Subject: Benchtop HbA1c analyser for our rental fleet

We place analysers in hospital and clinic laboratories and earn our money on the reagents. We need an automatic benchtop analyser that measures HbA1c in whole blood by liquid chromatography. Units change sites and have many operators. We want 600 a year.

Staff should load 110 capped 13 x 75 mm tubes and walk away, yet put in one urgent tube without unloading the rest. Tubes stay capped; our stoppers take up to 20 N to pierce. Blood settles and labels face any way, so every tube must be mixed and its barcode read before sampling. Results are read and printed at the machine.

It must run our reagent kit: three eluents, a column wash and a haemolysing solution, all salty. Two streams are blended to a changing ratio, up to 2 mL/min in total and 120 bar. The column is 4.6 x 50 mm with 10-32 ends and runs at 40 °C in rooms of 10 to 30 °C. Detection is at 415 and 500 nm. Laboratory staff change the column and filter from the front.

The bench place is 650 mm wide, 600 mm deep with hoses and plug, and 600 mm high under a cupboard, with everything closed. Two people carry it, so 55 kg at most. Supply is 230 V, 150 W. It must meet IEC 61010-1 and 61010-2-101. Leaks inside should be caught and signalled.

We can pay about 9,000 euros a unit. The maker is an instrument builder with its own metal shop. Its milling machines have three axes, and it will pay for complicated mould tools only where parts run to thousands a year. Final assembly and field service use ordinary hand tools.

**Design reasoning**

**Bringing 110 tubes to one needle**

Mixing decides the layout. I could leave the tubes in a fixed field and move a needle over it: eleven racks of ten, 22 mm apart, take only 242 x 207 mm. But the mixer and barcode reader would have to travel to every tube as well. So the tubes come to one station.

A single ring of 110 tubes at 20 mm pitch is 110 × 20 / π = 700 mm across, too wide for the bench. Racks fed from one bay and collected in another need eleven places in each. That well would be 110 mm deeper than one with six places, and the machine about 620 mm deep. If racks circulate instead, two bays of six places hold eleven racks and one moving gap. The well is then 134 mm deep. I choose the ring.

Each rack is 207 x 21.5 mm. The bays are 292 mm apart, which leaves 85 mm between racks for an 83 mm pillar. The urgent tube sits in this pillar, in a holder that tilts out 30°.

Four drives under the deck push the racks round. Conveyor belts would drag the whole queue and lie open to spilled blood. Instead, stainless pawls reach up through slots, and fold as they return under a rack. Their own weight raises them again. After three of the four strokes, spring leaves in the deck keep a rack from following them back.

I allow 25 N for everything on the deck. At a friction coefficient of 0.4 that is 10 N to push. A small stepper running at 0.25 N m, on a belt moving 40 mm a turn at 90 % efficiency, gives 0.25 × 0.9 × 2π / 0.040 = 35 N.

**Through the stopper**

The urgent tube, the rear rack lane, the dilution cup and the wash well all lie on one line, at 170, 196, 320 and 350 mm from the front. The needle therefore needs only a 180 mm traverse and a 120 mm lift.

The lift uses a screw of 4 mm lead. At 80 mm/s I count on half the motor's running torque and 35 % efficiency: 0.125 × 0.35 × 2π / 0.004 = 69 N, against 20 N to pierce.

The needle is 316 tube, 1.6 mm outside and 0.6 mm inside. When it meets the stopper, 87 mm stand free between hub and collar. With pinned ends the plain tube buckles at π² × 193,000 × 0.315 / 87² = 79 N. With the 0.8 x 0.25 mm vent groove along its whole length, the 0.315 would fall to 0.231 mm⁴, which still leaves 58 N against 20 N. The tip is bent to open sideways, so that it cuts no core. An acetal collar washes the needle, and its foot, 1.8 mm above the cap, strips the tube off on the way up.

A sponge-tyred wheel, 28 mm before the needle, spins the tube by its cap and turns the label past the scanner. The wheel stands 3.5 mm clear while racks move; a solenoid draws it 6 mm forward.

The sample syringe holds 250 µL over 30 mm. On a 2 mm lead, one full motor step is 0.01 mm, or 0.08 µL, so a 10 µL sample is 120 steps. A 2.5 mL syringe dilutes it in the cup.

**Two streams at 120 bar**

One pump with proportioning valves would be cheaper. At 2 mL/min its intake stroke would last 0.95 s, so a 10 % share means a valve open for 95 ms; 10 ms of scatter is then a tenth of that share. Two pumps set the ratio by speed. The second chooses between its eluents and the column wash on the low-pressure side.

The price decides that we make the pumps. Bought laboratory pumps are usually built for far higher pressure, and we would pay for it. Each of ours has two 3.175 mm ceramic plungers with 4 mm stroke: 2 × 7.92 × 4 = 63 µL a turn, so 2 mL/min needs 32 rpm.

At 120 bar a plunger pushes back with 12 × 7.92 = 95 N. On a 2 mm throw that is 0.19 N m, too close to the motor's 0.25 N m once seals rub. A 5 to 1 belt stage gives 0.25 × 0.9 × 5 = 1.1 N m. The injection valve uses the same stage and motor.

Each 10 mm seal is thrust toward the body with 12 × (78.5 − 7.9) = 850 N. The tappet bore behind it is 12 mm, so the seal would be pushed into it. A steel gland with a 15 mm flange carries the thrust to the body, at about 14 MPa. Pump heads, gradient block and flow cell are 316, for salt and pressure. The pump bodies are aluminium, with weep holes that show a worn seal.

The column lies in an aluminium block with a 15 W heater. Warming 2 mL/min from 10 to 40 °C takes 2/60 × 4.18 × 30 = 4.2 W. Since 40 °C is always above the room, I plan no cooling; whether the air round the oven stays cool enough in a 30 °C room has to be tested. Before the column, 97 mm of capillary run in a groove under the same block. The light path is 1 mm by 10 mm, or 8 µL.

**Sheet steel, and few moulds**

At 600 a year and this price, the frame and plain covers are laser-cut and folded steel. The base is 4 mm, thick enough to tap directly; it weighs about 9 kg. The frame sheets are 2 mm and take clinch nuts where a screw needs more thread. One side frame serves both sides. Deck, trays and fluid panel are stainless.

Apart from the racks, only what operators touch and wipe is moulded: loader shell, two doors, screen surround, bezel, pillar and flap. A folded loader would add seams to the spill zone. These seven have draft and simple two-plate tools. The rack needs openings on four sides, so its tool has slides; eleven a machine is 6,600 a year, which justifies them. The carriages are aluminium, milled from two sides, with cross holes drilled in a jig.

Three identical boards drive all twelve stepper motors. Cables and tubes to the needle hang in loops between a tie on a fixed post and one on the lift frame, whose edges there are folded away from them.

**Building and opening it**

The rack drives are built on the bench and screwed to the base. Supply, tray, pumps and manifolds follow, then side frames and bay wall. The loader top goes in as a unit, then the partition with the needle unit, the fluid panel, screen, doors and outer panels. Column and filter are behind the right door. A pump head comes off with two M4 screws, once its tubes are undone.

**Check against the request**

- 110 tubes and one urgent: met, with eleven racks in twelve places. Eight of the eleven are drawn.
- Piercing at 20 N: met, 69 N at full speed.
- Mixing and barcode: to be tested for racked tubes. Missed for the urgent tube, which neither mixer nor scanner reaches; the operator must invert it. A number typed in by hand can be wrong, so a hand scanner must come in the box and plug into a rear USB port, and the controller must sample no urgent tube before its label is read. I ask the buyer whether inverting by hand is enough.
- Bench place: met closed, at 587 x 510 x 522 mm over switch, hose barbs and screw heads; that leaves 90 mm behind for hoses and plug. The right door, fully open, reaches about 60 mm past the side, so a close neighbour limits it.
- Mass: 50 kg as drawn, to be weighed again with the changes. Safe carrying is missed: there are no handles, and two people lift it by the base, which stands 25 mm clear of the bench. Fingers can be trapped and the machine dropped, so the base must get detachable carrying handles at both sides. The loader shell and the panels cover its edges, so how the handles hold there has to be worked out. These, the loader's cover and a second tray have to share the 5 kg that are left.
- Changing sites: to be tested by a transport trial. Only its motor's detent holds the needle's traverse, so a travel lock has to be worked out.
- Kit connections and wavelengths: met, with five inlets for the five liquids, 10-32 fittings at the column and an LED of 415 and 500 nm. Flow: met by displacement, 2 mL/min from either pump. 120 bar: to be proof-tested on the whole line. Plain eccentrics pulse; I estimate 4 % ripple either way after the damper, also to be tested. Changing ratio: missed as drawn at small shares. At 10 % of 2 mL/min a plunger's stroke lasts 9.5 s; 0.32 mL pass meanwhile, more than mixer and damper hold together. Cams of steady delivery must replace the eccentrics, and their shape has to be worked out.
- Column at 40 °C: to be tested.
- Column and filter from the front: met, behind the right door; one M3 screw frees the column's clip.
- Reading at the machine: met, with a touch display. Printing: missed as drawn. The paper comes out of the top, about 385 mm back, with only 80 mm under the cupboard, so a new roll may mean pulling the machine forward. The printer must move to the blank field under the screen and be served from the front; its room beside the needle has to be worked out.
- 230 V, 150 W: to be tested. The supply can deliver 24 × 6.5 = 156 W, and draws still more from the mains. I count on 87 % efficiency, so 150 W leave 0.87 × 150 = 130 W at 24 V. The controller must therefore stagger the loads: add up their rated power, and start none that would take the sum past 130 W.
- Leaks: met only in part, and missed under the loader. The tray under the pumps holds about 0.4 L and has a sensor. Its corners and those of the gutters are welded, as sealant there could tear when the machine changes sites. Gutters drain to it from under the fluid panel. A spill in the loader can pass the pawl slots to the drives, unsensed. A second tray, with welded corners too and its own sensor, must lie under the rack drives, whose height has to be worked out anew.
- IEC 61010: missed as drawn, since fingers can reach the moving needle along the rear rack lane; the rest is to be tested. The left door and urgent holder cut the needle and syringe drivers directly. The rack lanes are open, however, and there is no stop button, only the mains switch. A hinged clear cover over the loader must cut the rack and needle drivers when lifted, and so serve as the stop. Loading then pauses the run, and the cover's fit round the pillar and under the screen has to be worked out.
- Hand tools: met for final assembly, as bearings, pins and clinch nuts are pressed in beforehand on the bench. Service is to be tested: worn bearings mean a bench job or a new unit, and the pump heads' screws face the bracket of a rack drive, with about 60 mm between for the key.
- 9,000 euros: not costed; that must be done before release, with the changes. Identical boards, shared motors, our own pumps and flat covers serve it. So does leaving out encoders, which means that a lost step may show only at the next homing. The controller must hold back each result until then.

The carrying handles, the second tray, the loader's cover, the travel lock, the pump cams, the hand scanner and the printer's new place are not in the model that follows yet. I hold back its release until all of them are made.

design.py (build123d, millimetres) builds the pieces and their assembly, and ends with product, the parts list, where each made piece names the folder of its shop programs. Its other words: bodies: what moves as one, the first standing still; joins: how the copies of a body hold; joints: a tree, each at 0 in the pose drawn; stops: copies that meet at the end of a range; couples: gears, screws, belts and cables; followers: pushed along until they touch; springs: their two ends; cables: drawn only; order: each copy with the way it comes from, and how far; show: about six seconds of the product at work; limbs: a latch, tab or flap that bends as part of its piece; carries: the load of its use; yearly: how many are made in a year; spec: the ratings, loads, sizes and flows of such a product; drives: what moves each axis; tools: tool points with their payload. Part 1 of 5:

FILE: design.py
import math
from collections import defaultdict
from contextlib import contextmanager
from functools import cache

from build123d import *


X, Y, Z = Vector(1, 0, 0), Vector(0, 1, 0), Vector(0, 0, 1)
CUT = Mode.SUBTRACT

# Envelope
HALF_W, DEPTH, HEIGHT, FOOT_H = 290, 500, 520, 25
BODY_LEFT, WALL_Y = -210, 222
BODY_MID = (BODY_LEFT + HALF_W) / 2

# Stock and mouldings
BASE_T, SHEET_T, SKIN_T, TRAY_T = 4, 2, 1.5, 1
WALL, DRAFT, DEEP_DRAFT = 3, 1, 0.6
BOSS_D, PILOT_D = 6.5, 2.4
BASE_Z = FOOT_H + BASE_T
LIP = 18  # flanges of the frame

# Loader: two bays of six rack places, joined by a lane behind and a lane before the pillar
LOADER_TOP, LOADER_R, LOADER_EDGE_R = 130, 14, 4
WELL_W, WELL_D, WELL_Y = 499.5, 134, 141
POST_H, DECK_T = 70, 3
DECK_Z = BASE_Z + POST_H + DECK_T
BAY_X, LANE_Y = 146, 55
REAR_LANE = WELL_Y + LANE_Y
SHELL_BOSSES = [(x, 60) for x in (-200, -70, 60, 225)] + [(x, WELL_Y + y) for x in (-264, 264) for y in (-30, 30)]
POSTS = [(x, WELL_Y + y) for x in (-232, -62, 62, 232) for y in (-35, 35)]
FEET = [(s * x, y) for s in (-1, 1) for x, y in ((255, 110), (225, 262), (272, 476))]

# Racks and 13 x 75 blood tubes
TUBES, TUBE_PITCH = 10, 20
RACK_L, RACK_T, RACK_H, RACK_WALL, RACK_SKIRT = 207, 21.5, 51, 2.5, 4
RACK_PLACE, RACK_CORNER = 22, 3  # the chamfered corners lead a rack past the pillar and the queue
RACK_KEY, LEDGE = (3, 6), (2.7, 4)  # a notch at the rack's right end clears a ledge of the right bay, on which a reversed rack would stand
RACK_WINDOW, RACK_WINDOW_Z, RACK_MARK, RACK_MARK_Z = 10, (16, 35.5), (3.5, 2), 42
TUBE_D, TUBE_L, TUBE_SEAT, TUBE_HOLE_D = 12.5, 75, 8, 13.6  # the holes take a 13 mm tube with two labels
SOCKET_Z, SOCKET_D = 12, 13.4  # a shelf in the rack holds each tube's foot
CAP_D, CAP_H, CAP_OVER = 15, 18.5, 7
TUBE_XS = [TUBE_PITCH * (i - (TUBES - 1) / 2) for i in range(TUBES)]
TUBE_Z = RACK_SKIRT + RACK_WALL + 0.15 + math.sqrt(TUBE_D**2 - TUBE_SEAT**2) / 2 - TUBE_D / 2
LEFT_RACKS = [WELL_Y - LANE_Y, 110, 138, 167, REAR_LANE]
RIGHT_RACKS = [WELL_Y - LANE_Y, 130, REAR_LANE]
LATCH_T, LATCH_W, LATCH_L, LATCH_ROOT, LATCH_OUT, LATCH_BEND = 0.3, 6, 45, 18, 2, 2.7  # leaves that rise behind a rack
LATCHES = [((BAY_X + x, REAR_LANE - RACK_T / 2 - 0.5), Y) for x in (-70, 70)] + \
          [((s * (BAY_X - RACK_L / 2 - 0.5 + key), WELL_Y - s * (LANE_Y - 4)), X * s) for s, key in ((-1, RACK_KEY[0]), (1, 0))]
RACK_SENSORS = [(s * 265, WELL_Y + y) for s in (-1, 1) for y in (-50.5, 50.5)]  # one sees the rack's end in each corner of the well

# Pillar and urgent holder
PILLAR_W, PILLAR_TOE, PILLAR_FACE, PILLAR_TOP = 83, 100, 152, 228.5
PILLAR_FOOT_Z, PILLAR_SLOPE, PILLAR_R, PILLAR_WALL = 134, 5, 30, 2.5
PASSAGE_Y, PASSAGE_Z = 184.2, 192  # the racks pass behind the pillar
GUIDE_Y, GUIDE_W, GUIDE_H = REAR_LANE - RACK_T / 2 - 0.5, 76, 50  # a wall that closes the pillar's back along the lane
FLAP_W, FLAP_TOP, FLAP_TOE, FLAP_R, FLAP_GAP = 35, 201.5, 112, 5, 1
KNOB_D, KNOB_Z, KNOB_OUT = 20, 175, 10
URGENT_Y, URGENT_PIVOT, URGENT_TILT, HOLDER_W, URGENT_BORE = 170, (130, 127), 30, 30, 14
HOLDER_BACK, HOLDER_TOP, HEEL_MAGNET, NOSE_MAGNET = 49, 38, 29, -11  # from the pivot; the magnets hold it shut and open
HORN, HORN_PLAY = (6, 38, 45), 0.5  # width, from, to; it lies under the wash collar, and locks the holder, while the needle is over the urgent tube
PILLAR_BOSSES, FLAP_BOSSES = [(-31, 119), (31, 119)], [(-11.5, 159), (11.5, 159)]

# Screen head
HEAD_W, HEAD_H, HEAD_R, HEAD_Y, HEAD_Z, HEAD_BACK = 223, 284, 16, 140, 372.5, 220
BEZEL_W, BEZEL_H, BEZEL_R, BEZEL_LEDGE = 210, 271, 10, 3
RECESS_W, RECESS_Z, RECESS_BLEND = 191, (-17.5, 127), 2
FLOOR_W, FLOOR_H, SCREEN_Z, SCREEN_SUNK, SCREEN_TILT = 184, 126, 51, 10, 5
WINDOW, DISPLAY, GASKET_T = (164, 121), (183, 141, 6), 1  # 8 inch TFT module
BEZEL_GATE, GATE_POCKET = 1.5, (14, 2, 1.8)  # the gate's thickness; width, reach and depth of the room that the surround leaves for its vestige
GASKET_FREE = 1.5  # squeezed by a third
HEAD_BOSSES = [(x, z) for x in (-98, 98) for z in (-122, 129)]
HEAD_BOSS_L, STRAP_X, STRAP_Z, STRAP_W = 28, 68, (-32, 128.5), 14

# Doors
DOOR_W, DOOR_Z, DOOR_FRONT, DOOR_BACK, DOOR_R, DOOR_EDGE_R = 136.5, (258, 520), 178, 219, 5, 4.5
DOOR_H, DOOR_MID = DOOR_Z[1] - DOOR_Z[0], sum(DOOR_Z) / 2
HINGE_IN, HINGE_Y, HINGE_DZ, HINGE_H, DOOR_SWING = 1.5, 218, 98, 30, 100
DOOR_BOSS_IN, DOOR_BOSS_L, CATCH_IN, CATCH_DZ = 21, 13, 118, 113
LIGHT_IN, LIGHT_Z = 64, 290

# Frame
PANEL_Z, COVER_Z, BOX_Z = 272, 496, 148
FRAME_Y, FRAME_TOP = (WALL_Y + SHEET_T, DEPTH - SKIN_T), 516
PARTITION_X, SHELF_Z, SHELF_RIGHT = -44, 128, 104
FRAME_SCREW_IN = 12
CLINCH = {3: (4.2, 6.3, 1.5), 4: (5.4, 7.9, 2)}  # self-clinching nuts, of the hardened kind that stainless sheet needs: hole, body, height
CABLE_WINDOWS = {"Low": (150, 44), "High": (150, 26), "Rear": (50, 70)}
WINDOW_R, PARTITION_WINDOWS, FRAME_WINDOW_Z = 10, {"Low": (370, 74), "High": (340, 486), "Rear": (440, 200)}, 58

# Belt axes: MGN9H rail, NEMA 17 motor, GT2 belt; x along the travel, y off the web
RAIL_W, RAIL_H, BLOCK_L, BLOCK_W, BLOCK_H = 9, 6.5, 40, 20, 10
BLOCK_HOLES = [(a, b) for a in (-8, 8) for b in (-7.5, 7.5)]
NEMA17, NEMA17_L, NEMA17_PILOT = 42.3, 40, 22
NEMA17_HOLES = [(a, b) for a in (-15.5, 15.5) for b in (-15.5, 15.5)]
NEMA11_HOLES = [(a, b) for a in (-11.5, 11.5) for b in (-11.5, 11.5)]
PULLEY_R, WHEEL_R, BELT_T, BELT_W, BELT_DROP, PULLEY_OUT = 6.11, 31.58, 1, 6, 23, 25
MM_A_TURN, BELT_TAKE_UP, BELT_BITE = 40, 1.5, 0.2  # a motor slides so far either way; the clamp squeezes the belt
BEARING_SEAT_D, JOURNAL_D = 15.99, 5  # K7 for F688 and F625 bearings
BUFFER_D, BUFFER_H, FLAG_AT, FLAG_GAP = 6, 9.5, (-11, 16.5), 4.5
CARRIAGE_L, CARRIAGE_T, CARRIAGE_TOP = 30, 7, 20
CARRIAGE_Y = BLOCK_H + CARRIAGE_T / 2
CLAMP_Z = PULLEY_R - BELT_DROP
FEED_RAIL_Z, BAY_STROKE, LANE_STROKE, BAY_HOME, LANE_HOME = BASE_Z + 45, 118, 304, 89.5, 237.5
PAWL_T, PAWL_Z, PAWL_REACH, PAWL_FACE, PAWL_TAIL, PAWL_STOP, PAWL_FOLD = 3, 13, 19.5, 11, 17.5, 11, 24  # the tip leads the pivot, and rises within 6 of a rack
PAWL_SPREAD, BAY_PAWL_X, LANE_PAWL_X, LANE_PAWL_Y, LANE_WEB = 36, 5, -30, 25.5, 86
SHOULDER_D, WASHER_T = 5, 0.5
EAR_Y = PAWL_T / 2 + 0.1 + WASHER_T

# Screw axes: z = 0 at the motor's face, the screw pointing down
WEB_X, ARM_Y, BLOCK_HOME = -25, -40, -36
SHELF_TOP, SHELF_BOTTOM, UPRIGHT_T = -14, -22, 5
LIFT_FLAG = (19, 8)
TRAVERSE, TRAVERSE_Z, LIFT, LIFT_LEAD, LIFT_Z, LIFT_END = 180, 330, 120, 4, 428, -192
SYRINGE, SYRINGE_LEAD, SYRINGE_Z, SYRINGE_END, SYRINGE_XS = 30, 2, 316, -104, (-166, -114)
BARREL_Z = (-96, -156)
NEEDLE_D, NEEDLE_BORE, NEEDLE_L, NEEDLE_TIP, HUB_BORE = 1.6, 0.6, 162, 230, 1.65
POINT_L, POINT_R, POINT_BEND, POINT_TAIL, POINT_Z, POINT_BEVEL = 4.7, 8, 20, 1.8, 0.3, 6  # a non-coring point: bent aside, and ground so that it opens sideways
VENT_W, VENT_DEPTH, VENT = 0.8, 0.25, (45, 80)  # a groove that vents the tube through its stopper
COLLAR, COLLAR_FACE, NEEDLE_GLAND = (22, 24, 45), 14, (4.1, 1.7)  # the gland squeezes an O-ring 1.5 x 1.5 by 17 %
SKIRT_X, SKIRT_L, TIE_Z, TIE_W = 28, 38, -27, 19  # the cable loops are tied to a skirt of the lift frame and to a post on the shelf
CABLE_POST, POST_TOP, CABLE_LIP = (66, 345), 412, 9  # the edges that the loops pass are folded away from them
CUP_YS, CUP = (320, URGENT_Y + TRAVERSE), (26, 60, 58)
MIXER_X, MIXER_Y, MIXER_Z, MIXER_STROKE = 28, 245, 190, 6  # a solenoid draws the mixer forward while a rack stands still
MIXER_RAIL, MIXER_BACK, SOLENOID_AT, SOLENOID = (62, 297), 282, (88, 250), (20, 36, 26)
ROLLER_D, ROLLER_W, ROLLER_SPREAD, ROLLER_PLATE_T = 10, 4, 5.1, 3  # two 623 bearings back the cap opposite the tyre
ROLLERS = [(MIXER_X + s * ROLLER_SPREAD, REAR_LANE - (CAP_D + ROLLER_D) / 2 - 0.05) for s in (-1, 1)]
ROLLER_POSTS = [(24, 173), (34, 173)]
SCANNER_Y, SCANNER_BODY, TUBE_SENSOR_Y = 268, (26, 36, 32), 248  # 66 from the tube, a field of 50 degrees takes in 61 of its length
TYRE_BORE, TYRE_D, TYRE_W = 56, 76, 8  # at rest it is 3.5 clear of the caps; drawn forward, it is squeezed by 1.4

# Pumps and valve: belt stage of 20 to 100 teeth
CENTRES, STAGE_RATIO, STAGE_Z, INDEX_R = 65, 5, 11, 26
STAGE_HOLES = [(a, b) for a in (-19, 19) for b in (-14, 14)]
PUMP_W, PUMP_H, PUMP_Y, PUMP_XS, PUMP_AT_Y, MOUNT_H = 56, 44, (-50, 22), (205, 115), 368, 20
THROW, PLUNGER_D, PLUNGER_X, CAM_R, TAPPET_D, TAPPET_L = 2, 3.175, 11, 12, 12, 18
CAM_SEAT_D = 15.01  # k5 in a 6802 bearing
PUMP_HEAD, PORT_Y, SEAL_D = (22, 28), 12, 10
GLAND_D, GLAND_T, GLAND_BORE, BACKUP_T, SEAL_T = 15, 2, 3.4, 2, 3  # 120 bar push on each seal with 850 N
FERRULE_T, PLUNGER_L, WEEP_D, WEEP_Y = 2, 32, 3, -45
VALVE_AT, VALVE_L, VALVE_SWING = (205, 470), 42, 60

# Fluid panel
OVEN_AT, OVEN, OVEN_WALL, LID_T = (216, 385), (92, 46, 24), 4, 8
MAGNET_SEAT_D, OVEN_MAGNET_Y, COLUMN_PROUD = 4.2, 19.5, 0.3  # the column stands proud of its block, against the clip
HEAT_BLOCK, COLUMN_D, COLUMN_SEAT_D, COLUMN_Y, COLUMN_END = (50, 30, 14), 9.9, 10, 4, 37
PREHEAT, PREHEAT_R, PREHEAT_X = (2, 1.8), 6, -14  # a U groove under the block, in which the capillary warms the eluent
FILTER_AT, BLENDER_AT, BLENDER, DAMPER_AT, DAMPER = (240, 432), (245, 306), (52, 24, 28), (197, 303), (50, 26)
WASH_VALVE_AT, RELIEF_AT = (-140, 488), (-91, 478)
OPTICS_AT, OPTICS, CELL_D, CELL_L, WINDOW_T, LENS_T = (200, 340), (44, 34, 28), 20, 10, 2, 4
LENS_PAD = 1.5  # room for an O-ring 16 x 2, which loads the stack and takes up its tolerances
MANIFOLD, VALVE_PITCH, MANIFOLD_ATS = (66, 30, 20), 18, {"waste": (22, 444), "eluent": (22, 376)}
TRAY_X, TRAY_Y, TRAY_H, LEAK_SENSOR_AT = (-25, 264), (284, 490), 8, (84, 474)
GUTTER_W, GUTTER_Y, GUTTER_Z, GUTTER_XS, DRAIN_Y = 104, (188, 290), 263, (-136, 216), 276  # under both halves of the fluid panel; they drain to the tray
LOW_PORT, HIGH_PORT = (6.35, 0.907), (4.83, 0.794)  # 1/4-28 and 10-32 flat-bottom ports: each fitting's nose seals on the flat
PORT_L, HIGH_PORT_L, CELL_PORT_L, NUT_GAP = 6.4, 5, 4, 1  # threads engaged; the hexagon stays clear of the face

# Boards
PCB_T, BOARD_R, STANDOFF_L, SOCKET_H = 1.6, 2, 8, 7
DRIVE_BOARD, DRIVE_BOARD_Y, DRIVE_BOARD_ZS = (120, 100), 332, (180, 295, 410)
HEATER_BOARD, HEATER_BOARD_AT = (70, 50), (92, 390)
OPTICS_BOARD, OPTICS_PCB_T, PHOTODIODE_X = (50, 52), 2.4, -13  # thick, as its sockets overhang its posts
SOCKETS = {  # keyed JST sockets: PH for bus, guard loop and thermistor, so that these leads fit no XH or VH socket that carries a supply
    "Drive board": {"power": (54, 6), "bus in": (54, -12), "bus out": (54, -27), "guard 1": (54, 19), "guard 2": (54, 28), **{f"motor {k + 1}": (26 * k - 39, 43) for k in range(4)},
                    **{f"out {k + 1}": (-54, 10 * k - 27) for k in range(5)}, **{f"in {k + 1}": (12 * k - 42, -43) for k in range(8)}},
    "Heater board": {"link in": (29, -8), "link out": (29, 8), "heater": (-29, -8), "probe": (-29, 8)},
    "Photometer board": {"link": (20, -8), "lamp": (20, 8)},
}
COMPUTER, COMPUTER_AT = (100, 72), (446, 400)
FAN_AT, INLET_AT, SWITCH_AT, PRINTER_AT = (-135, 440), (-246, 80), (436, 104), (200, 410)
BOX_EARTH_AT, REAR_EARTH_AT = (465, 62), (-274, 112)
SUPPLY_AT, DEGASSER_AT, WASTE_PUMP_AT = (-247, 330), (150, 250), (26, 304)
LEVEL_SOCKET_AT = (205, 135)  # for the float switch of the waste bottle
BULKHEADS = [(30 + 24 * i, 135) for i in range(7)]  # eluents A, B and C, column wash, haemolysin, waste, waste of the cell and the purge valve

PITCH = {2: 0.4, 2.5: 0.45, 3: 0.5, 4: 0.7, 5: 0.8, 6: 1}
CLEARANCE = {2: 2.4, 2.5: 2.9, 2.9: 3.4, 3: 3.4, 4: 4.5, 5: 5.5}
GREY, GREY_PAINT, STEEL, ALUMINIUM = "#cfd3cf plastic", "#cfd3cf paint", "zinc steel", "aluminium"


def corners(size, inset=5):
    return [(a * (size[0] / 2 - inset), b * (size[1] / 2 - inset)) for a in (-1, 1) for b in (-1, 1)]


def sin(degrees):
    return math.sin(math.radians(degrees))


def cos(degrees):
    return math.cos(math.radians(degrees))


def tan(degrees):
    return math.tan(math.radians(degrees))


def polar(r, degrees):
    return r * cos(degrees), r * sin(degrees)


def frame(at=(0, 0, 0), z=Z, x=None):
    return Plane(origin=at, z_dir=z, x_dir=x or (Y if abs(Vector(z).X) > 0.9 else X)).location


# ---------------------------------------------------------------- features

PIECES = {}
HOLES = defaultdict(dict)  # the hole series of each piece: one entry for each screw or threaded fitting that meets it


def made(name, material, finish, **more):
    PIECES[name] = {"folder": name.lower().replace(" ", "_"), "material": material, "finish": finish, **more}
    return cache


def bought(name, what, finish=None, grams=None, **more):
    PIECES[name] = {"bought": what, **({"finish": finish} if finish else {}), **({"grams": grams} if grams else {}), **more}
    return cache


def stud(d, pitch, start, end):
    return [{"male": True, "d": d, "pitch": pitch, "from": [0, 0, start], "to": [0, 0, end]}]


def block(x0, x1, y0, y1, z0, z1, mode=Mode.ADD):
    with Locations(((x0 + x1) / 2, (y0 + y1) / 2, (z0 + z1) / 2)):
        Box(abs(x1 - x0), abs(y1 - y0), abs(z1 - z0), mode=mode)


def rod(d, start, end, at=((0, 0, 0),), along=Z, mode=Mode.ADD):
    """Cylinders from start to end, measured along an axis through each point."""
    with Locations(*[frame(Vector(p) + along * (start + end) / 2, along) for p in at]):
        Cylinder(d / 2, abs(end - start), mode=mode)


def drilled(d, depth, at, along):
    """Blind holes that end in the drill's point."""
    rod(d, 0, depth, at, along, CUT)
    with Locations(*[frame(Vector(p) + along * depth, along) for p in at]):
        Cone(d / 2, 0, d / 2 / tan(59), align=(Align.CENTER, Align.CENTER, Align.MIN), mode=CUT)


def prism(points, start, end, plane=Plane.XY, r=0, mode=Mode.ADD):
    """An outline, its corners rounded by r or by a point's third figure, extruded along its plane's normal."""
    with BuildSketch(plane.offset(start), mode=Mode.PRIVATE) as outline:
        Polygon(*[p[:2] for p in points], align=None)
        for p in points:
            if radius := p[2] if len(p) > 2 else r:
                fillet(outline.vertices().sort_by_distance((*p[:2], 0))[0], radius)
    extrude(outline.sketch, amount=end - start, dir=plane.z_dir, mode=mode)


def slab(w, h, r, start, end, at=((0, 0),), plane=Plane.XY, taper=0, mode=Mode.ADD):
    """Rounded rectangles, w by h at start, that narrow toward end by the draft angle."""
    lean = 2 * abs(end - start) * tan(taper)
    rims = [(start, w, h, r), (end, w - lean, h - lean, r - lean / 2 if r else 0)]
    solids = []
    for p in at:
        wires = []
        for level, a, b, radius in rims:
            with BuildSketch(plane.offset(level), mode=Mode.PRIVATE) as rim, Locations(p):
                RectangleRounded(a, b, radius) if radius else Rectangle(a, b)
            wires.append(rim.sketch.face())
        way = plane.z_dir * (end - start)
        solids.append(Solid.extrude_taper(wires[0] if end > start else -wires[0], way, taper) if taper > 0 and r else
                      Solid.make_loft([f.outer_wire() for f in wires], True) if taper else Solid.extrude(wires[0], way))
    add(solids, mode=mode)


def turned(*profile, mode=Mode.ADD):
    """A half section of (radius, z) points, revolved about z."""
    with BuildSketch(Plane.XZ, mode=Mode.PRIVATE) as half:
        Polygon(*profile, align=None)
    revolve(half.sketch, Axis.Z, mode=mode)


def hexagon(across, start, end):
    with BuildSketch(Plane.XY.offset(start), mode=Mode.PRIVATE) as outline:
        RegularPolygon(across / 2, 6, major_radius=False)
    extrude(outline.sketch, amount=end - start)


def flange(a, b, out, up, height, t=SHEET_T, r=None):
    """Folds a flange up along the outside corner from a to b, with a relief at each end."""
    a, b, r = Vector(a), Vector(b), r or t
    plane, back = Plane(origin=a, x_dir=out, z_dir=out.cross(up)), r + t
    start, end = sorted((0, (b - a).dot(plane.z_dir)))
    relief = max(t, 1.5)
    prism([(-back, 0), (1, 0), (1, t), (-back, t)], start, end, plane, mode=CUT)
    for lo, hi in ((start - relief, start), (end, end + relief)):
        prism([(-back - relief, 0), (1, 0), (1, t), (-back - relief, t)], lo, hi, plane, mode=CUT)
    with BuildSketch(plane.offset(start), mode=Mode.PRIVATE) as section:
        with BuildLine():
            RadiusArc((-back, 0), (0, back), -back)
            Polyline((0, back), (0, height), (-t, height), (-t, back))
            RadiusArc((-t, back), (-back, t), r)
            Line((-back, t), (-back, 0))
        make_face()
    extrude(section.sketch, amount=end - start, dir=plane.z_dir)


def motor_seat(plane):
    """Slots in which a NEMA 17 motor slides along x, to tension its belt."""
    with BuildSketch(plane, mode=Mode.PRIVATE) as slots:
        SlotCenterToCenter(2 * BELT_TAKE_UP, NEMA17_PILOT + 0.3)
        with Locations(*NEMA17_HOLES):
            SlotCenterToCenter(2 * BELT_TAKE_UP, CLEARANCE[3])
    extrude(slots.sketch, amount=SHEET_T, both=True, mode=CUT)


def tie_slots(start, end, z):
    slab(SHEET_T, 4, 0, start, end, [(s * (TIE_W + SHEET_T) / 2, z) for s in (-1, 1)], Plane.YZ, mode=CUT)


def bosses(at, root, top, depth, d=BOSS_D, hole=PILOT_D):
    """Drafted screw bosses along z, cored from their free end."""
    way, low = Z * math.copysign(1, root - top), (Align.CENTER, Align.CENTER, Align.MIN)
    with Locations(*[frame((*p, top), way) for p in at]):
        Cone(d / 2, d / 2 + abs(root - top) * tan(DEEP_DRAFT), abs(root - top), align=low)
        Cone(hole / 2, hole / 2 - depth * tan(DEEP_DRAFT), depth, align=low, mode=CUT)


def screw_holes(name):
    """Drills the piece's hole series: clearance holes, countersinks, flat-bottom ports, and threads at their major diameter."""
    series = defaultdict(list)
    for hole in HOLES[name].values():
        series[hole["d"], hole["depth"], hole["pitch"], hole["sink"]].append(frame(hole["at"], hole["along"]))
    low = (Align.CENTER, Align.CENTER, Align.MIN)
    for (d, depth, pitch, sink), places in series.items():
        with Locations(*places):
            Cylinder(d / 2, depth, align=low, mode=CUT)
            if sink:
                Cone(sink / 2, d / 2, (sink - d) / 2, align=low, mode=CUT)
        if pitch and "folder" in PIECES[name]:
            for place in places:
                if (d, pitch) in (LOW_PORT, HIGH_PORT):
                    rod(tap_drill(d, pitch), 0, depth + run_out(pitch), [place.position], place.z_axis.direction, CUT)
                else:
                    drilled(tap_drill(d, pitch), depth + run_out(pitch), [place.position], place.z_axis.direction)


def tap_drill(d, pitch):
    return round(d - pitch, 1) if d > 3 else round(d - pitch, 2)


def spare_thread(pitch):
    return round(1.5 * pitch + 0.05, 1)


def run_out(pitch):
    return round(1.5 * pitch + 0.25, 1)


def port_depth(port, reach):
    """From a port's mouth to its flat."""
    return reach + spare_thread(port[1]) + run_out(port[1])


# ---------------------------------------------------------------- mouldings: a skin, less its room

def softened(part, side, r):
    """Rounds the edges of the part's highest face."""
    fillet(part.faces().sort_by(Axis.Z)[side].outer_wire().edges(), r)


SHELL_H, SHELL_DECK, SHELL_BACK = LOADER_TOP - FOOT_H, DECK_Z - FOOT_H, WALL_Y - 0.5
PAWL_TRACKS = [(s * (BAY_X + x), WELL_Y - s * WELL_D / 2, 7, 12) for s in (-1, 1) for x in (-PAWL_SPREAD, PAWL_SPREAD)] + \
              [(s * WELL_W / 2, WELL_Y + s * (LANE_WEB - LANE_PAWL_Y), 12, 7) for s in (-1, 1)]
SENSOR_WINDOWS = [(math.copysign(WELL_W / 2, x), y, 12, 7) for x, y in RACK_SENSORS]


def shell_form(inset):
    """The loader's body with its well, its walls and top moved in by inset; the underside, the back and the well's floor stay."""
    with BuildPart() as form:
        slab(2 * (HALF_W - inset), DEPTH - 2 * inset, LOADER_R - inset, 0, SHELL_H - inset, [(0, DEPTH / 2)], taper=DEEP_DRAFT)
        softened(form, -1, LOADER_EDGE_R - inset)
        grow = 2 * inset + 2 * (SHELL_H - SHELL_DECK) * tan(DRAFT)
        slab(WELL_W + grow, WELL_D + grow, 2 + inset, SHELL_H, SHELL_DECK, [(0, WELL_Y)], taper=DRAFT, mode=CUT)
        if not inset:
            fillet(form.faces().sort_by(Axis.Z)[-1].inner_wires()[0].edges(), 2)
            toe, top = WELL_W / 2 - LEDGE[0], SHELL_DECK + LEDGE[1]
            prism([(toe, SHELL_DECK), (WELL_W / 2 + 1, SHELL_DECK), (WELL_W / 2 + 1, top), (toe + LEDGE[1] * tan(DRAFT), top)],
                  -WELL_Y - WELL_D / 2 - 1, WELL_D / 2 + 1 - WELL_Y, Plane.XZ)
        prism([(SHELL_BACK, 0), (SHELL_BACK - SHELL_H * tan(DEEP_DRAFT), SHELL_H), (DEPTH, SHELL_H), (DEPTH, 0)], -HALF_W, HALF_W, Plane.YZ, mode=CUT)
    return form.part


@cache
def loader_shell_skin():
    return shell_form(0)


@made("Loader shell", "ABS", GREY)
def make_loader_shell():
    with BuildPart() as shell:
        add(loader_shell_skin())
        add(shell_form(WALL), mode=CUT)
        for x, y, w, d in PAWL_TRACKS + SENSOR_WINDOWS:  # notches through which the pawls park and the sensors look
            slab(w, d, 0, SHELL_DECK, SHELL_DECK + 10, [(x, y)], taper=3, mode=CUT)
        bosses(SHELL_BOSSES, SHELL_H - 1, SHELL_DECK, 25, hole=2.5)
    return shell.part


DOOR_D = DOOR_BACK - DOOR_FRONT
DOOR_BOSSES = [(DOOR_W / 2 - DOOR_BOSS_IN, s * HINGE_DZ + z) for s in (-1, 1) for z in (-8, 8)]
DOOR_MAGNET = (DOOR_W / 2 - CATCH_IN, CATCH_DZ)
DOOR_LIGHT = (LIGHT_IN - DOOR_W / 2, LIGHT_Z - DOOR_MID)


def tray_form(w, h, r, depth, edge, draft, inset=0):
    with BuildPart() as form:
        slab(w - 2 * inset, h - 2 * inset, r - inset, 0, depth - inset, taper=draft)
        softened(form, -1, edge - inset)
    return form.part


@cache
def door_skin():
    return tray_form(DOOR_W, DOOR_H, DOOR_R + 1, DOOR_D, DOOR_EDGE_R, DRAFT)


@made("Right door", "ABS", GREY)
def make_right_door():
    with BuildPart() as door:
        add(door_skin())
        add(tray_form(DOOR_W, DOOR_H, DOOR_R + 1, DOOR_D, DOOR_EDGE_R, DRAFT, WALL), mode=CUT)
        root = DOOR_D - WALL + 0.5
        slab(DOOR_W - 4, 1.8, 0, root, root - 5, [(0, z) for z in (-65, -22, 22, 65)], taper=DRAFT)  # ribs
        slab(1.8, DOOR_H - 4, 0, root, root - 5, [(x, 0) for x in (-25, 20)], taper=DRAFT)
        bosses(DOOR_BOSSES, root, DOOR_D - DOOR_BOSS_L, DOOR_BOSS_L - 2.5)
        with Locations(frame((*DOOR_MAGNET, DOOR_D - WALL - 3))):
            Cone(4.8, 4.9, 3.5, align=(Align.CENTER, Align.CENTER, Align.MIN))
        rod(6.2, DOOR_D - WALL - 3, DOOR_D - WALL, [DOOR_MAGNET], mode=CUT)
        slab(12, HINGE_H + 2, 0, 0, 4.5, [(DOOR_W / 2, s * HINGE_DZ) for s in (-1, 1)], taper=3, mode=CUT)
    return door.part


@made("Left door", "ABS", GREY)
def make_left_door():
    with BuildPart() as door:
        add(make_right_door().mirror(Plane.YZ))
        rod(3.2, DOOR_D - WALL, DOOR_D, [DOOR_LIGHT], mode=CUT)
    return door.part


HEAD_D = HEAD_BACK - HEAD_Y
HEAD_RIM = 2 * HEAD_D * tan(DEEP_DRAFT)


def surround_form(inset):
    return tray_form(HEAD_W + HEAD_RIM, HEAD_H + HEAD_RIM, HEAD_R + 1, HEAD_D, 3.5, DEEP_DRAFT, inset)


@cache
def surround_skin():
    with BuildPart() as skin:
        add(surround_form(0))
        slab(BEZEL_W + 0.6, BEZEL_H + 0.6, BEZEL_R + 0.3, HEAD_D, HEAD_D - WALL, taper=DRAFT, mode=CUT)
    return skin.part


@made("Surround", "ABS", GREY)
def make_surround():
    with BuildPart() as surround:
        add(surround_skin())
        add(surround_form(WALL), mode=CUT)
        slab(BEZEL_W + 3.6, BEZEL_H + 3.6, BEZEL_R + 1.8, HEAD_D - WALL, HEAD_D - WALL - 2, taper=DRAFT)  # ledge under the bezel
        slab(BEZEL_W - 2 * BEZEL_LEDGE, BEZEL_H - 2 * BEZEL_LEDGE, 3, HEAD_D - WALL - 2, HEAD_D - WALL, taper=DRAFT, mode=CUT)
        wide, reach, deep = GATE_POCKET
        slab(wide, reach + BEZEL_LEDGE + 1, 0, HEAD_D - WALL - 2, HEAD_D - WALL + deep, [(0, (BEZEL_LEDGE + 1 - reach - BEZEL_H) / 2)], taper=DRAFT, mode=CUT)
        slab(66, 20, 0, 0, HEAD_BACK - PILLAR_FACE - 3, [(-BODY_MID, -HEAD_H / 2)], taper=DRAFT, mode=CUT)  # way for the needle
    return surround.part


SCREEN = Plane(origin=(0, SCREEN_Z, -SCREEN_SUNK), x_dir=X, z_dir=(0, sin(SCREEN_TILT), cos(SCREEN_TILT)))
FLOOR_T = 2.5
DISPLAY_BACK = FLOOR_T + GASKET_T + DISPLAY[2]
STRAP_BEND = DISPLAY[1] / 2 + 1
STRAP_ENDS = [SCREEN.from_local_coords((0, s * STRAP_BEND, -DISPLAY_BACK)) for s in (-1, 1)]


def recess_form(grow):
    """The hollow before the screen, its walls moved out by grow."""
    with BuildPart() as form:
        with BuildSketch(Plane.XY.offset(-grow)), Locations((0, sum(RECESS_Z) / 2)):
            RectangleRounded(RECESS_W + 2 * grow, RECESS_Z[1] - RECESS_Z[0] + 2 * grow, 5 + grow)
        with BuildSketch(SCREEN.offset(-grow)):
            RectangleRounded(FLOOR_W + 2 * grow, FLOOR_H + 2 * grow, 3 + grow)
        loft(ruled=True)
    return form.part


@cache
def bezel_skin():
    with BuildPart() as skin:
        slab(BEZEL_W, BEZEL_H, BEZEL_R, -WALL, 0, taper=DRAFT)
    return skin.part


@made("Bezel", "PC-ABS", "#3c455a plastic")
def make_bezel():
    with BuildPart() as bezel:
        add(bezel_skin())
        add(recess_form(FLOOR_T))
        bosses(HEAD_BOSSES, -1, -HEAD_BOSS_L, HEAD_BOSS_L - 3, 6, 2.5)
        for z, end, depth in zip(STRAP_Z, STRAP_ENDS, (10.5, 21)):
            bosses([(-STRAP_X, z), (STRAP_X, z)], -1, end.Z, depth, 6, 2.5)
        add(recess_form(0), mode=CUT)
        fillet(bezel.faces().sort_by(Axis.Z)[-1].inner_wires()[0].edges(), RECESS_BLEND)
        slab(*WINDOW, 0, -25, 0, [(0, SCREEN_Z)], taper=DEEP_DRAFT, mode=CUT)
    return bezel.part


def pillar_form(inset):
    """The pillar with its hollow curve, every outer face moved in by inset; x across, y up, z toward the front."""
    with BuildPart() as form:
        toe, face = PILLAR_FACE - PILLAR_TOE - inset, -inset
        foot = PILLAR_FOOT_Z - DECK_Z - inset
        back, top = PILLAR_FACE - SHELL_BACK, PILLAR_TOP - DECK_Z
        lean = (toe - back) * tan(DEEP_DRAFT)
        half = PILLAR_W / 2 - inset - back * tan(DEEP_DRAFT)
        side = Plane(origin=(0, 0, 0), x_dir=Z, z_dir=-X)
        prism([(back, -inset), (toe, lean - inset), (toe, foot, 3 - inset), (face, foot + (toe - face) * tan(PILLAR_SLOPE), PILLAR_R + inset),
               (face, top + inset + back * tan(DEEP_DRAFT)), (back, top + inset)], -half, half, side)
        prism([(-half, back), (half, back), (half - lean, toe), (lean - half, toe)], -top - WALL, WALL, Plane.XZ, mode=Mode.INTERSECT)
        if not inset:
            fillet([e for e in form.edges() if abs(e.center().X) > 30 and min(v.Z for v in e.vertices()) > -0.1], 2)
    return form.part


@cache
def pillar_skin():
    return pillar_form(0)


def flap_form(gap):
    """The flap as seen from the front, with its gap."""
    with BuildPart() as form:
        top, low = FLAP_TOP - DECK_Z + gap, PILLAR_FOOT_Z - DECK_Z - 12
        grow = gap + 20 * tan(DEEP_DRAFT)
        slab(FLAP_W + 2 * grow, top - low + 2 * (grow - gap), FLAP_R + grow, -20, PILLAR_FACE - FLAP_TOE + 1.6 * gap, [(0, (top + low) / 2)], taper=DEEP_DRAFT)
    return form.part


@made("Pillar", "ABS", GREY)
def make_pillar():
    with BuildPart() as pillar:
        add(pillar_skin())
        add(pillar_form(PILLAR_WALL), mode=CUT)
        add(flap_form(FLAP_GAP), mode=CUT)
        rear, high = PILLAR_FACE - PASSAGE_Y, PASSAGE_Z - DECK_Z
        prism([(-80, -1), (rear, -1), (rear, high), (-80, high + 1)], -50, 50, Plane(origin=(0, 0, 0), x_dir=Z, z_dir=-X), mode=CUT)
        toe = PILLAR_FACE - PILLAR_TOE
        bosses([(x, z - DECK_Z) for x, z in PILLAR_BOSSES], toe - 1, toe - 12, 9.5)
    return pillar.part


@cache
def flap_skin():
    with BuildPart() as skin:
        add(pillar_skin())
        with Locations((0, KNOB_Z - DECK_Z, -1)):
            Cone(KNOB_D / 2 + 0.1, KNOB_D / 2 - 0.1, KNOB_OUT + 1, align=(Align.CENTER, Align.CENTER, Align.MIN))
        fillet([e for e in skin.edges().filter_by(GeomType.CIRCLE) if abs(e.center().Z - KNOB_OUT) < 0.01 and abs(e.radius - KNOB_D / 2) < 0.2], 1.5)
    return skin.part


@made("Flap", "ABS", GREY)
def make_flap():
    with BuildPart() as flap:
        add(flap_skin())
        add(pillar_form(PILLAR_WALL), mode=CUT)
        with Locations((0, KNOB_Z - DECK_Z, -5)):
            Cone(KNOB_D / 2 - 2.3, KNOB_D / 2 - 2.6, KNOB_OUT + 5 - PILLAR_WALL, align=(Align.CENTER, Align.CENTER, Align.MIN), mode=CUT)
        add(flap_form(0), mode=Mode.INTERSECT)
        bosses([(x, z - DECK_Z) for x, z in FLAP_BOSSES], -0.3, PILLAR_FACE - URGENT_Y + 9, 8, 6)
    return flap.part


RACK_FLOOR, RACK_ROOF = RACK_SKIRT + RACK_WALL, RACK_H - RACK_WALL


@cache
def rack_skin():
    with BuildPart() as skin:
        end, half, c = RACK_L / 2, RACK_T / 2, RACK_CORNER
        lean = (RACK_T - 2 * c) * tan(DEEP_DRAFT)
        right = [(end - lean - c, -half), (end - lean, c - half), (end, half - c), (end - c, half)]
        prism(right + [(-x, y) for x, y in reversed(right)], 0, RACK_H)
    return skin.part


@cache
def rack_cells():
    with BuildPart() as cells:  # open to the scanner
        for x in TUBE_XS:
            wider = 1 if abs(x) == TUBE_XS[-1] else 0
            for low, high in ((RACK_FLOOR, SOCKET_Z), (SOCKET_Z + RACK_WALL, RACK_ROOF)):
                slab(TUBE_PITCH - 3 + wider, high - low, 0, -RACK_T / 2, RACK_T / 2 - RACK_WALL, [(x + math.copysign(wider / 2, x), (low + high) / 2)], Plane.XZ, DEEP_DRAFT)
    return cells.part


@cache
def rack_windows():
    with BuildPart() as windows:
        face = (RACK_T / 2, RACK_T / 2 - RACK_WALL)
        slab(RACK_WINDOW, RACK_WINDOW_Z[1] - RACK_WINDOW_Z[0], 0, *face, [(x, sum(RACK_WINDOW_Z) / 2) for x in TUBE_XS], Plane.XZ, DRAFT)
        slab(*RACK_MARK, 0, *face, [(x, RACK_MARK_Z) for x in TUBE_XS], Plane.XZ, DRAFT)
    return windows.part


@made("Rack", "ABS", "#d9d9d1 plastic")
def make_rack():
    with BuildPart() as rack:
        add(rack_skin())
        add([rack_cells(), rack_windows()], mode=CUT)
        left, right = RACK_WALL + 1 - RACK_L / 2, RACK_L / 2 - RACK_KEY[0] - RACK_WALL
        slab(right - left, RACK_T - 2 * RACK_WALL, 0, 0, RACK_SKIRT, [((left + right) / 2, 0)], taper=DRAFT, mode=CUT)
        slab(2 * RACK_KEY[0], 2 * RACK_T, 0, 0, RACK_KEY[1], [(RACK_L / 2, 0)], taper=DRAFT, mode=CUT)
        tubes = [(x, 0) for x in TUBE_XS]
        slab(TUBE_SEAT, TUBE_SEAT, 0, RACK_SKIRT, RACK_FLOOR + 1, tubes, mode=CUT)  # seats of the tubes
        rod(SOCKET_D, SOCKET_Z - 1, SOCKET_Z + RACK_WALL + 1, tubes, mode=CUT)
        rod(TUBE_HOLE_D, RACK_ROOF - 1, RACK_H, tubes, mode=CUT)
        with Locations(*[(x, 0, RACK_H - 0.4) for x in TUBE_XS]):
            Cone(TUBE_HOLE_D / 2, TUBE_HOLE_D / 2 + 0.8, 0.8, mode=CUT)
        slab(8, RACK_T / 2, 0, RACK_ROOF - 1, RACK_H, [(x, RACK_T / 4) for x in TUBE_XS], mode=CUT)
    return rack.part


# ---------------------------------------------------------------- frame and panels

GALVANISED, STAINLESS = "galvanised steel DX51D", "stainless steel 304"
FRAME_HALF = (FRAME_Y[1] - FRAME_Y[0]) / 2
SIDE_HALF = (HALF_W - BODY_LEFT) / 2


@made("Base plate", GALVANISED, STEEL)
def make_base_plate():
    with BuildPart() as base:
        edge, left, rear = HALF_W - 4, SKIN_T - HALF_W, FRAME_Y[1]
        prism([(-edge, 4, 10), (edge, 4, 10), (edge, rear - 10), (edge - 12, rear - 10), (edge - 12, rear), (left + 14, rear), (left + 14, rear - 14),
               (left, rear - 14), (left, WALL_Y + 6), (-edge, WALL_Y + 6)], 0, BASE_T)
        flange((left + 14, rear, 0), (edge - 12, rear, 0), Y, Z, 24, BASE_T, 4)
        flange((left, WALL_Y + 6, 0), (left, rear - 14, 0), -X, Z, 24, BASE_T, 4)
        screw_holes("Base plate")
    return base.part


@made("Side frame", GALVANISED, STEEL)
def make_side_frame():
    with BuildPart() as side:  # its outer face is x = 0; alike front and rear, so that it serves both sides
        top, half = FRAME_TOP - BASE_Z, FRAME_HALF
        prism([(-80, 0), (80, 0), (80, 8), (half - 12, 8), (half - 12, 76), (half, 76), (half, top), (-half, top), (-half, 76), (12 - half, 76), (12 - half, 8), (-80, 8)],
              -SHEET_T, 0, Plane.YZ)
        slab(2 * half - 80, 140, 12, -SHEET_T, 0, [(0, 205), (0, 375)], Plane.YZ, mode=CUT)
        slab(*CABLE_WINDOWS["Low"], WINDOW_R, -SHEET_T, 0, [(0, FRAME_WINDOW_Z)], Plane.YZ, mode=CUT)
        flange((0, -80, 0), (0, 80, 0), -Z, -X, LIP + 2)
        for s in (-1, 1):
            flange((0, s * half, 76), (0, s * half, top), Y * s, -X, LIP)
        screw_holes("Side frame")
    return side.part


TRAVERSE_HOME = URGENT_Y + TRAVERSE - ARM_Y


@made("Partition", GALVANISED, STEEL)
def make_partition():
    with BuildPart() as wall:  # its right face is x = 0
        front, rear, nose = FRAME_Y[0], FRAME_Y[1], TRAVERSE_HOME - TRAVERSE - PULLEY_OUT - 9
        prism([(256, BASE_Z), (455, BASE_Z), (455, 60), (rear, 60), (rear, FRAME_TOP), (front, FRAME_TOP), (front, 380), (front + 8, 380), (front + 8, 345),
               (nose, 345, 4), (nose, 292, 4), (front + 8, 292), (front + 8, 104), (256, 104)], -SHEET_T, 0, Plane.YZ)
        for size, at in PARTITION_WINDOWS.items():
            slab(*CABLE_WINDOWS[size], WINDOW_R, -SHEET_T, 0, [at], Plane.YZ, mode=CUT)
        motor_seat(Plane(origin=(0, TRAVERSE_HOME + PULLEY_OUT, TRAVERSE_Z - BELT_DROP), x_dir=Y, z_dir=X))
        flange((0, 256, BASE_Z), (0, 455, BASE_Z), -Z, -X, LIP + 2)
        flange((0, front, 380), (0, front, FRAME_TOP), -Y, -X, LIP + 2)
        flange((-SHEET_T, rear, 60), (-SHEET_T, rear, FRAME_TOP), Y, X, LIP)
        screw_holes("Partition")
    return wall.part


@made("Bay wall", "steel DC01", GREY_PAINT)
def make_bay_wall():
    with BuildPart() as wall:  # its face is y = 0
        left, right, top, low = BODY_LEFT + SKIN_T + 0.2, HALF_W - SKIN_T - 0.2, PANEL_Z, DECK_Z + 10
        tyre, view = MIXER_X + TYRE_D / 2, MIXER_X + SCANNER_BODY[0] / 2
        prism([(left, low), (right, low), (right, top), (36, top), (36, MIXER_Z - 3), (tyre, MIXER_Z - 3), (tyre, MIXER_Z - 18), (view, MIXER_Z - 18),
               (view, LOADER_TOP), (-36, LOADER_TOP), (-36, top), (left, top)], -SHEET_T, 0, Plane.XZ, 1)
        for x in GUTTER_XS:  # each gutter passes through a notch, and lies on its flange
            half = GUTTER_W / 2 + 1
            block(x - half, x + half, 0, SHEET_T, GUTTER_Z, top, CUT)
            flange((x + 2 - half, 0, GUTTER_Z), (x + half - 2, 0, GUTTER_Z), Z, Y, LIP + 6)
        screw_holes("Bay wall")
    return wall.part


PANEL_WAYS = [(258, 462), (177, 426), (237, 351), (255, 348), (225, 285), (69, 480), (-183, 453), (-141, 462)]
OVEN_WAY, REED_WAY, DECK_GROMMET = (-34, -6), (24, 132), 8


@made("Fluid panel", STAINLESS, "stainless steel")
def make_fluid_panel():
    with BuildPart() as panel:  # its face is y = 0
        left, right, low, top = BODY_LEFT + SKIN_T + 0.2, HALF_W - SKIN_T - 0.2, PANEL_Z + 0.5, HEIGHT - 2.5
        prism([(left, low), (-52, low), (-52, 372), (-40, 372), (-40, 500), (42, 500), (42, low), (right, low), (right, top), (left, top)], -SHEET_T, 0, Plane.XZ, 3)
        slab(16, SYRINGE + 16, 3, -SHEET_T, 0, [(x, SYRINGE_Z - BLOCK_HOME + 18 + SYRINGE / 2) for x in SYRINGE_XS], Plane.XZ, mode=CUT)
        slab(22, 16, 4, -SHEET_T, 0, [(x, SYRINGE_Z - BARREL_Z[1] + 22) for x in SYRINGE_XS], Plane.XZ, mode=CUT)
        for d, at in ((28.5, [VALVE_AT]), (14, [BLENDER_AT]), (12, [*PANEL_WAYS, (OVEN_AT[0] + OVEN_WAY[0], OVEN_AT[1] + OVEN_WAY[1])])):
            rod(d, 0, SHEET_T, [(x, 0, z) for x, z in at], Y, CUT)
        screw_holes("Fluid panel")
    return panel.part


def side_panel(name, low):
    with BuildPart() as panel:  # its inner face is x = 0
        slab(DEPTH - WALL_Y - SKIN_T - 0.2, COVER_Z - 0.5 - low, 1.5, 0, SKIN_T, [(0, (COVER_Z - 0.5 + low) / 2)], Plane.YZ)
        screw_holes(name)
    return panel.part


@made("Right panel", "steel DC01", GREY_PAINT)
def make_right_panel():
    return side_panel("Right panel", FOOT_H)


@made("Left panel", "steel DC01", GREY_PAINT)
def make_left_panel():
    return side_panel("Left panel", BOX_Z + 0.5)


SIDE_Y, SIDE_HALF_D = (WALL_Y + FRAME_Y[1] - 0.2) / 2, (FRAME_Y[1] - 0.2 - WALL_Y) / 2
FRAME_MID = sum(FRAME_Y) / 2


@made("Top cover", "steel DC01", GREY_PAINT)
def make_top_cover():
    with BuildPart() as cover:
        block(-SIDE_HALF, SIDE_HALF, -SIDE_HALF_D, SIDE_HALF_D, -SKIN_T, 0)
        for s in (-1, 1):
            flange((s * SIDE_HALF, -SIDE_HALF_D, 0), (s * SIDE_HALF, SIDE_HALF_D, 0), X * s, -Z, HEIGHT - COVER_Z, SKIN_T, 2.5)
        slab(77, 77, 4, -SKIN_T, 0, [(PRINTER_AT[0] - BODY_MID, PRINTER_AT[1] - SIDE_Y)], mode=CUT)
        screw_holes("Top cover")
    return cover.part

@made("Supply box", "steel DC01", GREY_PAINT)
def make_supply_box():
    with BuildPart() as box:  # its origin lies on its upper left corner
        inner = HALF_W + BODY_LEFT + SKIN_T
        block(0, inner, -SIDE_HALF_D, SIDE_HALF_D, -SKIN_T, 0)
        flange((0, -SIDE_HALF_D, 0), (0, SIDE_HALF_D, 0), -X, -Z, SHELL_H, SKIN_T, 2.5)
        flange((inner, -SIDE_HALF_D, -SKIN_T), (inner, SIDE_HALF_D, -SKIN_T), X, Z, BOX_Z - LOADER_TOP + SKIN_T, SKIN_T, 2.5)
        slab(19.2, 12.9, 0, 0, SKIN_T, [(SWITCH_AT[0] - SIDE_Y, SWITCH_AT[1] - LOADER_TOP)], Plane.YZ, mode=CUT)
        screw_holes("Supply box")
    return box.part


PORTS = [(-20, 15, 16), (12, 31, 13)]  # USB-A pair and nine-pin serial: place along the edge, width, height


@made("Rear panel", "steel DC01", GREY_PAINT)
def make_rear_panel():
    with BuildPart() as panel:  # its inner face is y = 0
        prism([(-HALF_W, FOOT_H), (HALF_W, FOOT_H), (HALF_W, HEIGHT, 3.7), (BODY_LEFT, HEIGHT, 3.7), (BODY_LEFT, LOADER_TOP), (-HALF_W, LOADER_TOP, 3.7)],
              -SKIN_T, 0, Plane.XZ, 1)
        vents = [(x, 66 + 11 * row) for x in (-172, -128, -84, 170, 214) for row in range(4)]
        slab(36, 5, 2.4, -SKIN_T, 0, vents, Plane.XZ, mode=CUT)
        for row in range(-3, 4):
            slab(round(2 * math.sqrt(37**2 - (9.5 * row) ** 2)), 5, 2.4, -SKIN_T, 0, [(FAN_AT[0], FAN_AT[1] + 9.5 * row)], Plane.XZ, mode=CUT)
        slab(28.5, 33, 2, -SKIN_T, 0, [INLET_AT], Plane.XZ, mode=CUT)
        for along, wide, high in PORTS:
            slab(high + 5, wide + 5, 1, -SKIN_T, 0, [(PARTITION_X - SHEET_T - STANDOFF_L - PCB_T - high / 2, COMPUTER_AT[1] + along)], Plane.XZ, mode=CUT)
        screw_holes("Rear panel")
    return panel.part


@made("Deck", STAINLESS, "stainless steel")
def make_deck():
    with BuildPart() as deck:  # its origin lies on top, in the middle of the well
        slab(560, 170, 6, -DECK_T, 0, [(0, -6)])
        slab(2 * PAWL_SPREAD + 15, 30, 3, -DECK_T, 0, [(-BAY_X, 74)])  # round the ends of the outfeed's slots
        nose = PAWL_FACE - 1.5  # the middle of a pawl's tip; each slot runs on by 9 at both ends
        for s in (-1, 1):
            bay, lane = BAY_STROKE / 2 + BAY_PAWL_X + nose - BAY_HOME, LANE_HOME - LANE_PAWL_X - nose - LANE_STROKE / 2
            slab(5, BAY_STROKE + 18, 2, -DECK_T, 0, [(s * (BAY_X + x), s * bay) for x in (-PAWL_SPREAD, PAWL_SPREAD)], mode=CUT)
            slab(LANE_STROKE + 18, 5, 2, -DECK_T, 0, [(s * lane, s * (LANE_WEB - LANE_PAWL_Y))], mode=CUT)
        rod(DECK_GROMMET, -DECK_T, 0, [(REED_WAY[0], REED_WAY[1] - WELL_Y)], mode=CUT)
        for (x, y), way in LATCHES:
            slab(LATCH_L, LATCH_W + 1, 1, -DECK_T, 0, [(0.5 - LATCH_L / 2, 0)], Plane(origin=(x, y - WELL_Y), x_dir=way, z_dir=Z), mode=CUT)
        screw_holes("Deck")
    return deck.part


@made("Rack latch", "stainless spring steel 301", "stainless steel", flexible=True)
def make_rack_latch():
    with BuildPart() as latch:  # its origin lies in the deck's top, under the tip
        t, r, root = LATCH_T, 4 * LATCH_T, -DECK_T
        slope = math.degrees(math.atan2(LATCH_OUT + DECK_T, LATCH_L))
        prism([(-LATCH_L - LATCH_ROOT, root), (-LATCH_L, root, r), (0, LATCH_OUT, r + t), (0, root), (-t, root), (-t, LATCH_OUT - t * tan(45 + slope / 2), r),
               (t * tan(slope / 2) - LATCH_L, root - t, r + t), (-LATCH_L - LATCH_ROOT, root - t)], -LATCH_W / 2, LATCH_W / 2, Plane.XZ)
        screw_holes("Rack latch")
    return latch.part


@made("Lane guide", STAINLESS, "stainless steel")
def make_lane_guide():
    with BuildPart() as lane:  # its origin lies on the deck, in the face that guides the racks
        half, strip, wing = GUIDE_W / 2, -7.3, -16.7
        prism([(-half, 0), (-half, wing, 2), (-19, wing, 2), (-19, strip, 1), (19, strip, 1), (19, wing, 2), (half, wing, 2), (half, 0)], 0, SHEET_T)
        flange((-half, 0, 0), (half, 0, 0), Y, Z, GUIDE_H)
        screw_holes("Lane guide")
    return lane.part


@made("Roller plate", STAINLESS, "stainless steel")
def make_roller_plate():
    with BuildPart() as plate:  # its origin lies under the middle of the two rollers
        slab(20, 18.4, 2, 0, ROLLER_PLATE_T, [(0.3, -5.7)])
        screw_holes("Roller plate")
    return plate.part


def pan(name, w, d):
    with BuildPart() as tray:
        a, b, c = w / 2, d / 2, 2.5
        prism([(c - a, -b), (a - c, -b), (a - c, c - b), (a, c - b), (a, b - c), (a - c, b - c), (a - c, b), (c - a, b), (c - a, b - c), (-a, b - c), (-a, c - b), (c - a, c - b)], 0, TRAY_T)
        for s in (-1, 1):
            flange((s * a, 4 - b, 0), (s * a, b - 4, 0), X * s, Z, TRAY_H, TRAY_T)
            flange((4 - a, s * b, 0), (a - 4, s * b, 0), Y * s, Z, TRAY_H, TRAY_T)
        for i, j in corners((2, 2), 0):  # the walls meet at the corners, and are welded there
            block(i * (a - 4), i * a, j * (b - 4), j * b, 0, TRAY_H)
            block(i * (a - 4), i * (a - TRAY_T), j * (b - 4), j * (b - TRAY_T), TRAY_T, TRAY_H, CUT)
        screw_holes(name)
    return tray.part


@made("Drip tray", STAINLESS, "stainless steel")
def make_drip_tray():
    return pan("Drip tray", TRAY_X[1] - TRAY_X[0], TRAY_Y[1] - TRAY_Y[0])


@made("Gutter", STAINLESS, "stainless steel")
def make_gutter():
    return pan("Gutter", GUTTER_W, GUTTER_Y[1] - GUTTER_Y[0])


@made("Sampler shelf", STAINLESS, "stainless steel")
def make_sampler_shelf():
    with BuildPart() as shelf:  # its origin lies on top, under the needle's path
        prism([(PARTITION_X, 236), (10, 236), (10, 228), (SHELF_RIGHT, 228, 4), (SHELF_RIGHT, 290, 4), (76, 318, 4), (76, 372, 4), (PARTITION_X, 372)], -SHEET_T, 0)
        flange((PARTITION_X, 236, 0), (PARTITION_X, 372, 0), -X, -Z, LIP + 2)
        rod(12, -SHEET_T, 0, [(0, y) for y in CUP_YS], mode=CUT)
        screw_holes("Sampler shelf")
    return shelf.part


@made("Mixer bracket", GALVANISED, STEEL)
def make_mixer_bracket():
    with BuildPart() as bracket:  # its origin is the middle of the motor's face; its foot stands on a rail block
        drop, back = SHELF_Z + BLOCK_H - MIXER_Z, MIXER_BACK - MIXER_Y
        left, right = MIXER_RAIL[0] - MIXER_X - 13, SOLENOID_AT[0] - MIXER_X + 8
        prism([(-16, -14.5, 2), (left, -14.5, 6), (right, back - 14, 6), (right, back), (left, back), (left, 22, 3), (-16, 16, 2)], -SHEET_T, 0)
        flange((left, back, 0), (right, back, 0), Y, -Z, -drop)
        block(left + 26 + SHEET_T, right, back - SHEET_T, back, drop, drop - 3)  # a tongue for the solenoid's plunger
        flange((left, back - SHEET_T, drop), (left + 26, back - SHEET_T, drop), -Z, Y, MIXER_RAIL[1] - MIXER_BACK + 15)
        rod(22.3, -SHEET_T, 0, mode=CUT)
        screw_holes("Mixer bracket")
    return bracket.part


POST_W = 44


@made("Cable post", GALVANISED, STEEL)
def make_cable_post():
    with BuildPart() as post:  # its origin lies on the shelf, under its back
        half, top = POST_W / 2, POST_TOP - SHELF_Z
        neck, shoulder = half - 6, top - 8
        block(-SHEET_T, 0, -half, half, 0, shoulder)
        block(-SHEET_T, 0, -neck, neck, shoulder, top)
        flange((0, -neck, 0), (0, neck, 0), -Z, -X, 20)
        flange((-SHEET_T, -neck, top), (-SHEET_T, neck, top), Z, X, CABLE_LIP)
        for s in (-1, 1):
            flange((-SHEET_T, s * half, 12), (-SHEET_T, s * half, shoulder), Y * s, X, 12)
        tie_slots(-SHEET_T, 0, LIFT_Z + TIE_Z - SHELF_Z)
        screw_holes("Cable post")
    return post.part


HEAD_WEB = 106


@made("Head bracket", GALVANISED, STEEL)
def make_head_bracket():
    with BuildPart() as bracket:  # the right one; turned over, it is the left one
        depth, reach = WALL_Y - HEAD_Y - HEAD_BOSS_L, (HEAD_BOSSES[1][1] - HEAD_BOSSES[0][1]) / 2 + 4.5
        prism([(-depth, -reach), (14 - depth, -reach), (-14, -75), (0, -75), (0, 75), (-14, 75), (14 - depth, reach), (-depth, reach)], -SHEET_T, 0, Plane.YZ)
        flange((0, -depth, -reach), (0, -depth, reach), -Y, -X, 15)
        flange((-SHEET_T, 0, -75), (-SHEET_T, 0, 75), Y, X, 23)
        screw_holes("Head bracket")
    return bracket.part


@made("Display strap", GALVANISED, STEEL)
def make_display_strap():
    with BuildPart() as strap:  # in the bezel's frame
        low, high = STRAP_ENDS
        line = [(STRAP_Z[0] - 5, low.Z), (low.Y, low.Z), (high.Y, high.Z), (STRAP_Z[1] + 5, high.Z)]
        shift = SHEET_T * tan(SCREEN_TILT / 2)
        back = [(y - shift * (0 < k < 3), z - SHEET_T) for k, (y, z) in enumerate(line)]
        prism([line[0], (*line[1], 2 * SHEET_T), (*line[2], SHEET_T), line[3], back[3], (*back[2], 2 * SHEET_T), (*back[1], SHEET_T), back[0]],
              -STRAP_W / 2, STRAP_W / 2, Plane.YZ)
        screw_holes("Display strap")
    return strap.part


URGENT_EAR = HOLDER_W / 2 + 0.3 + SHEET_T
URGENT_TAB = PILLAR_TOE + 12 - URGENT_PIVOT[0]
PIVOT_H = URGENT_PIVOT[1] - DECK_Z


@made("Urgent bracket", GALVANISED, STEEL)
def make_urgent_bracket():
    with BuildPart() as bracket:  # its origin lies on the deck, under the pivot
        ear, tab = URGENT_EAR, URGENT_TAB
        prism([(-37, tab), (37, tab), (37, tab + 11), (ear, tab + 11), (ear, 47), (-ear, 47), (-ear, 37), (-30, 37, 2), (-30, 23, 2), (-ear, 23), (-ear, tab + 11), (-37, tab + 11)], 0, SHEET_T)
        for s in (-1, 1):
            flange((s * 25, tab, 0), (s * 37, tab, 0), -Y, Z, 24)
            flange((s * ear, -4, 0), (s * ear, 12, 0), X * s, Z, PIVOT_H + 5)
        rod(4.1, -ear, ear, [(0, 0, PIVOT_H)], X, CUT)
        screw_holes("Urgent bracket")
    return bracket.part


# ---------------------------------------------------------------- belt axes

def feed_bracket(name, stroke):
    with BuildPart() as bracket:
        low, end = BASE_Z - FEED_RAIL_Z, stroke + PULLEY_OUT
        prism([(-47, low + 0.8), (-2, low + 0.8), (-2, low), (end + 9, low), (end + 9, -13), (end + 2.5, -13), (end + 2.5, 7), (0, 7), (0, 23), (-22, 23), (-22, 7), (-47, 7)],
              0, SHEET_T, Plane.XZ)
        flange((0, 0, low), (end + 9, 0, low), -Z, -Y, 22)
        motor_seat(Plane(origin=(-PULLEY_OUT, 0, -BELT_DROP), x_dir=X, z_dir=Y))
        screw_holes(name)
    return bracket.part


@made("Bay bracket", GALVANISED, STEEL)
def make_bay_bracket():
    return feed_bracket("Bay bracket", BAY_STROKE)
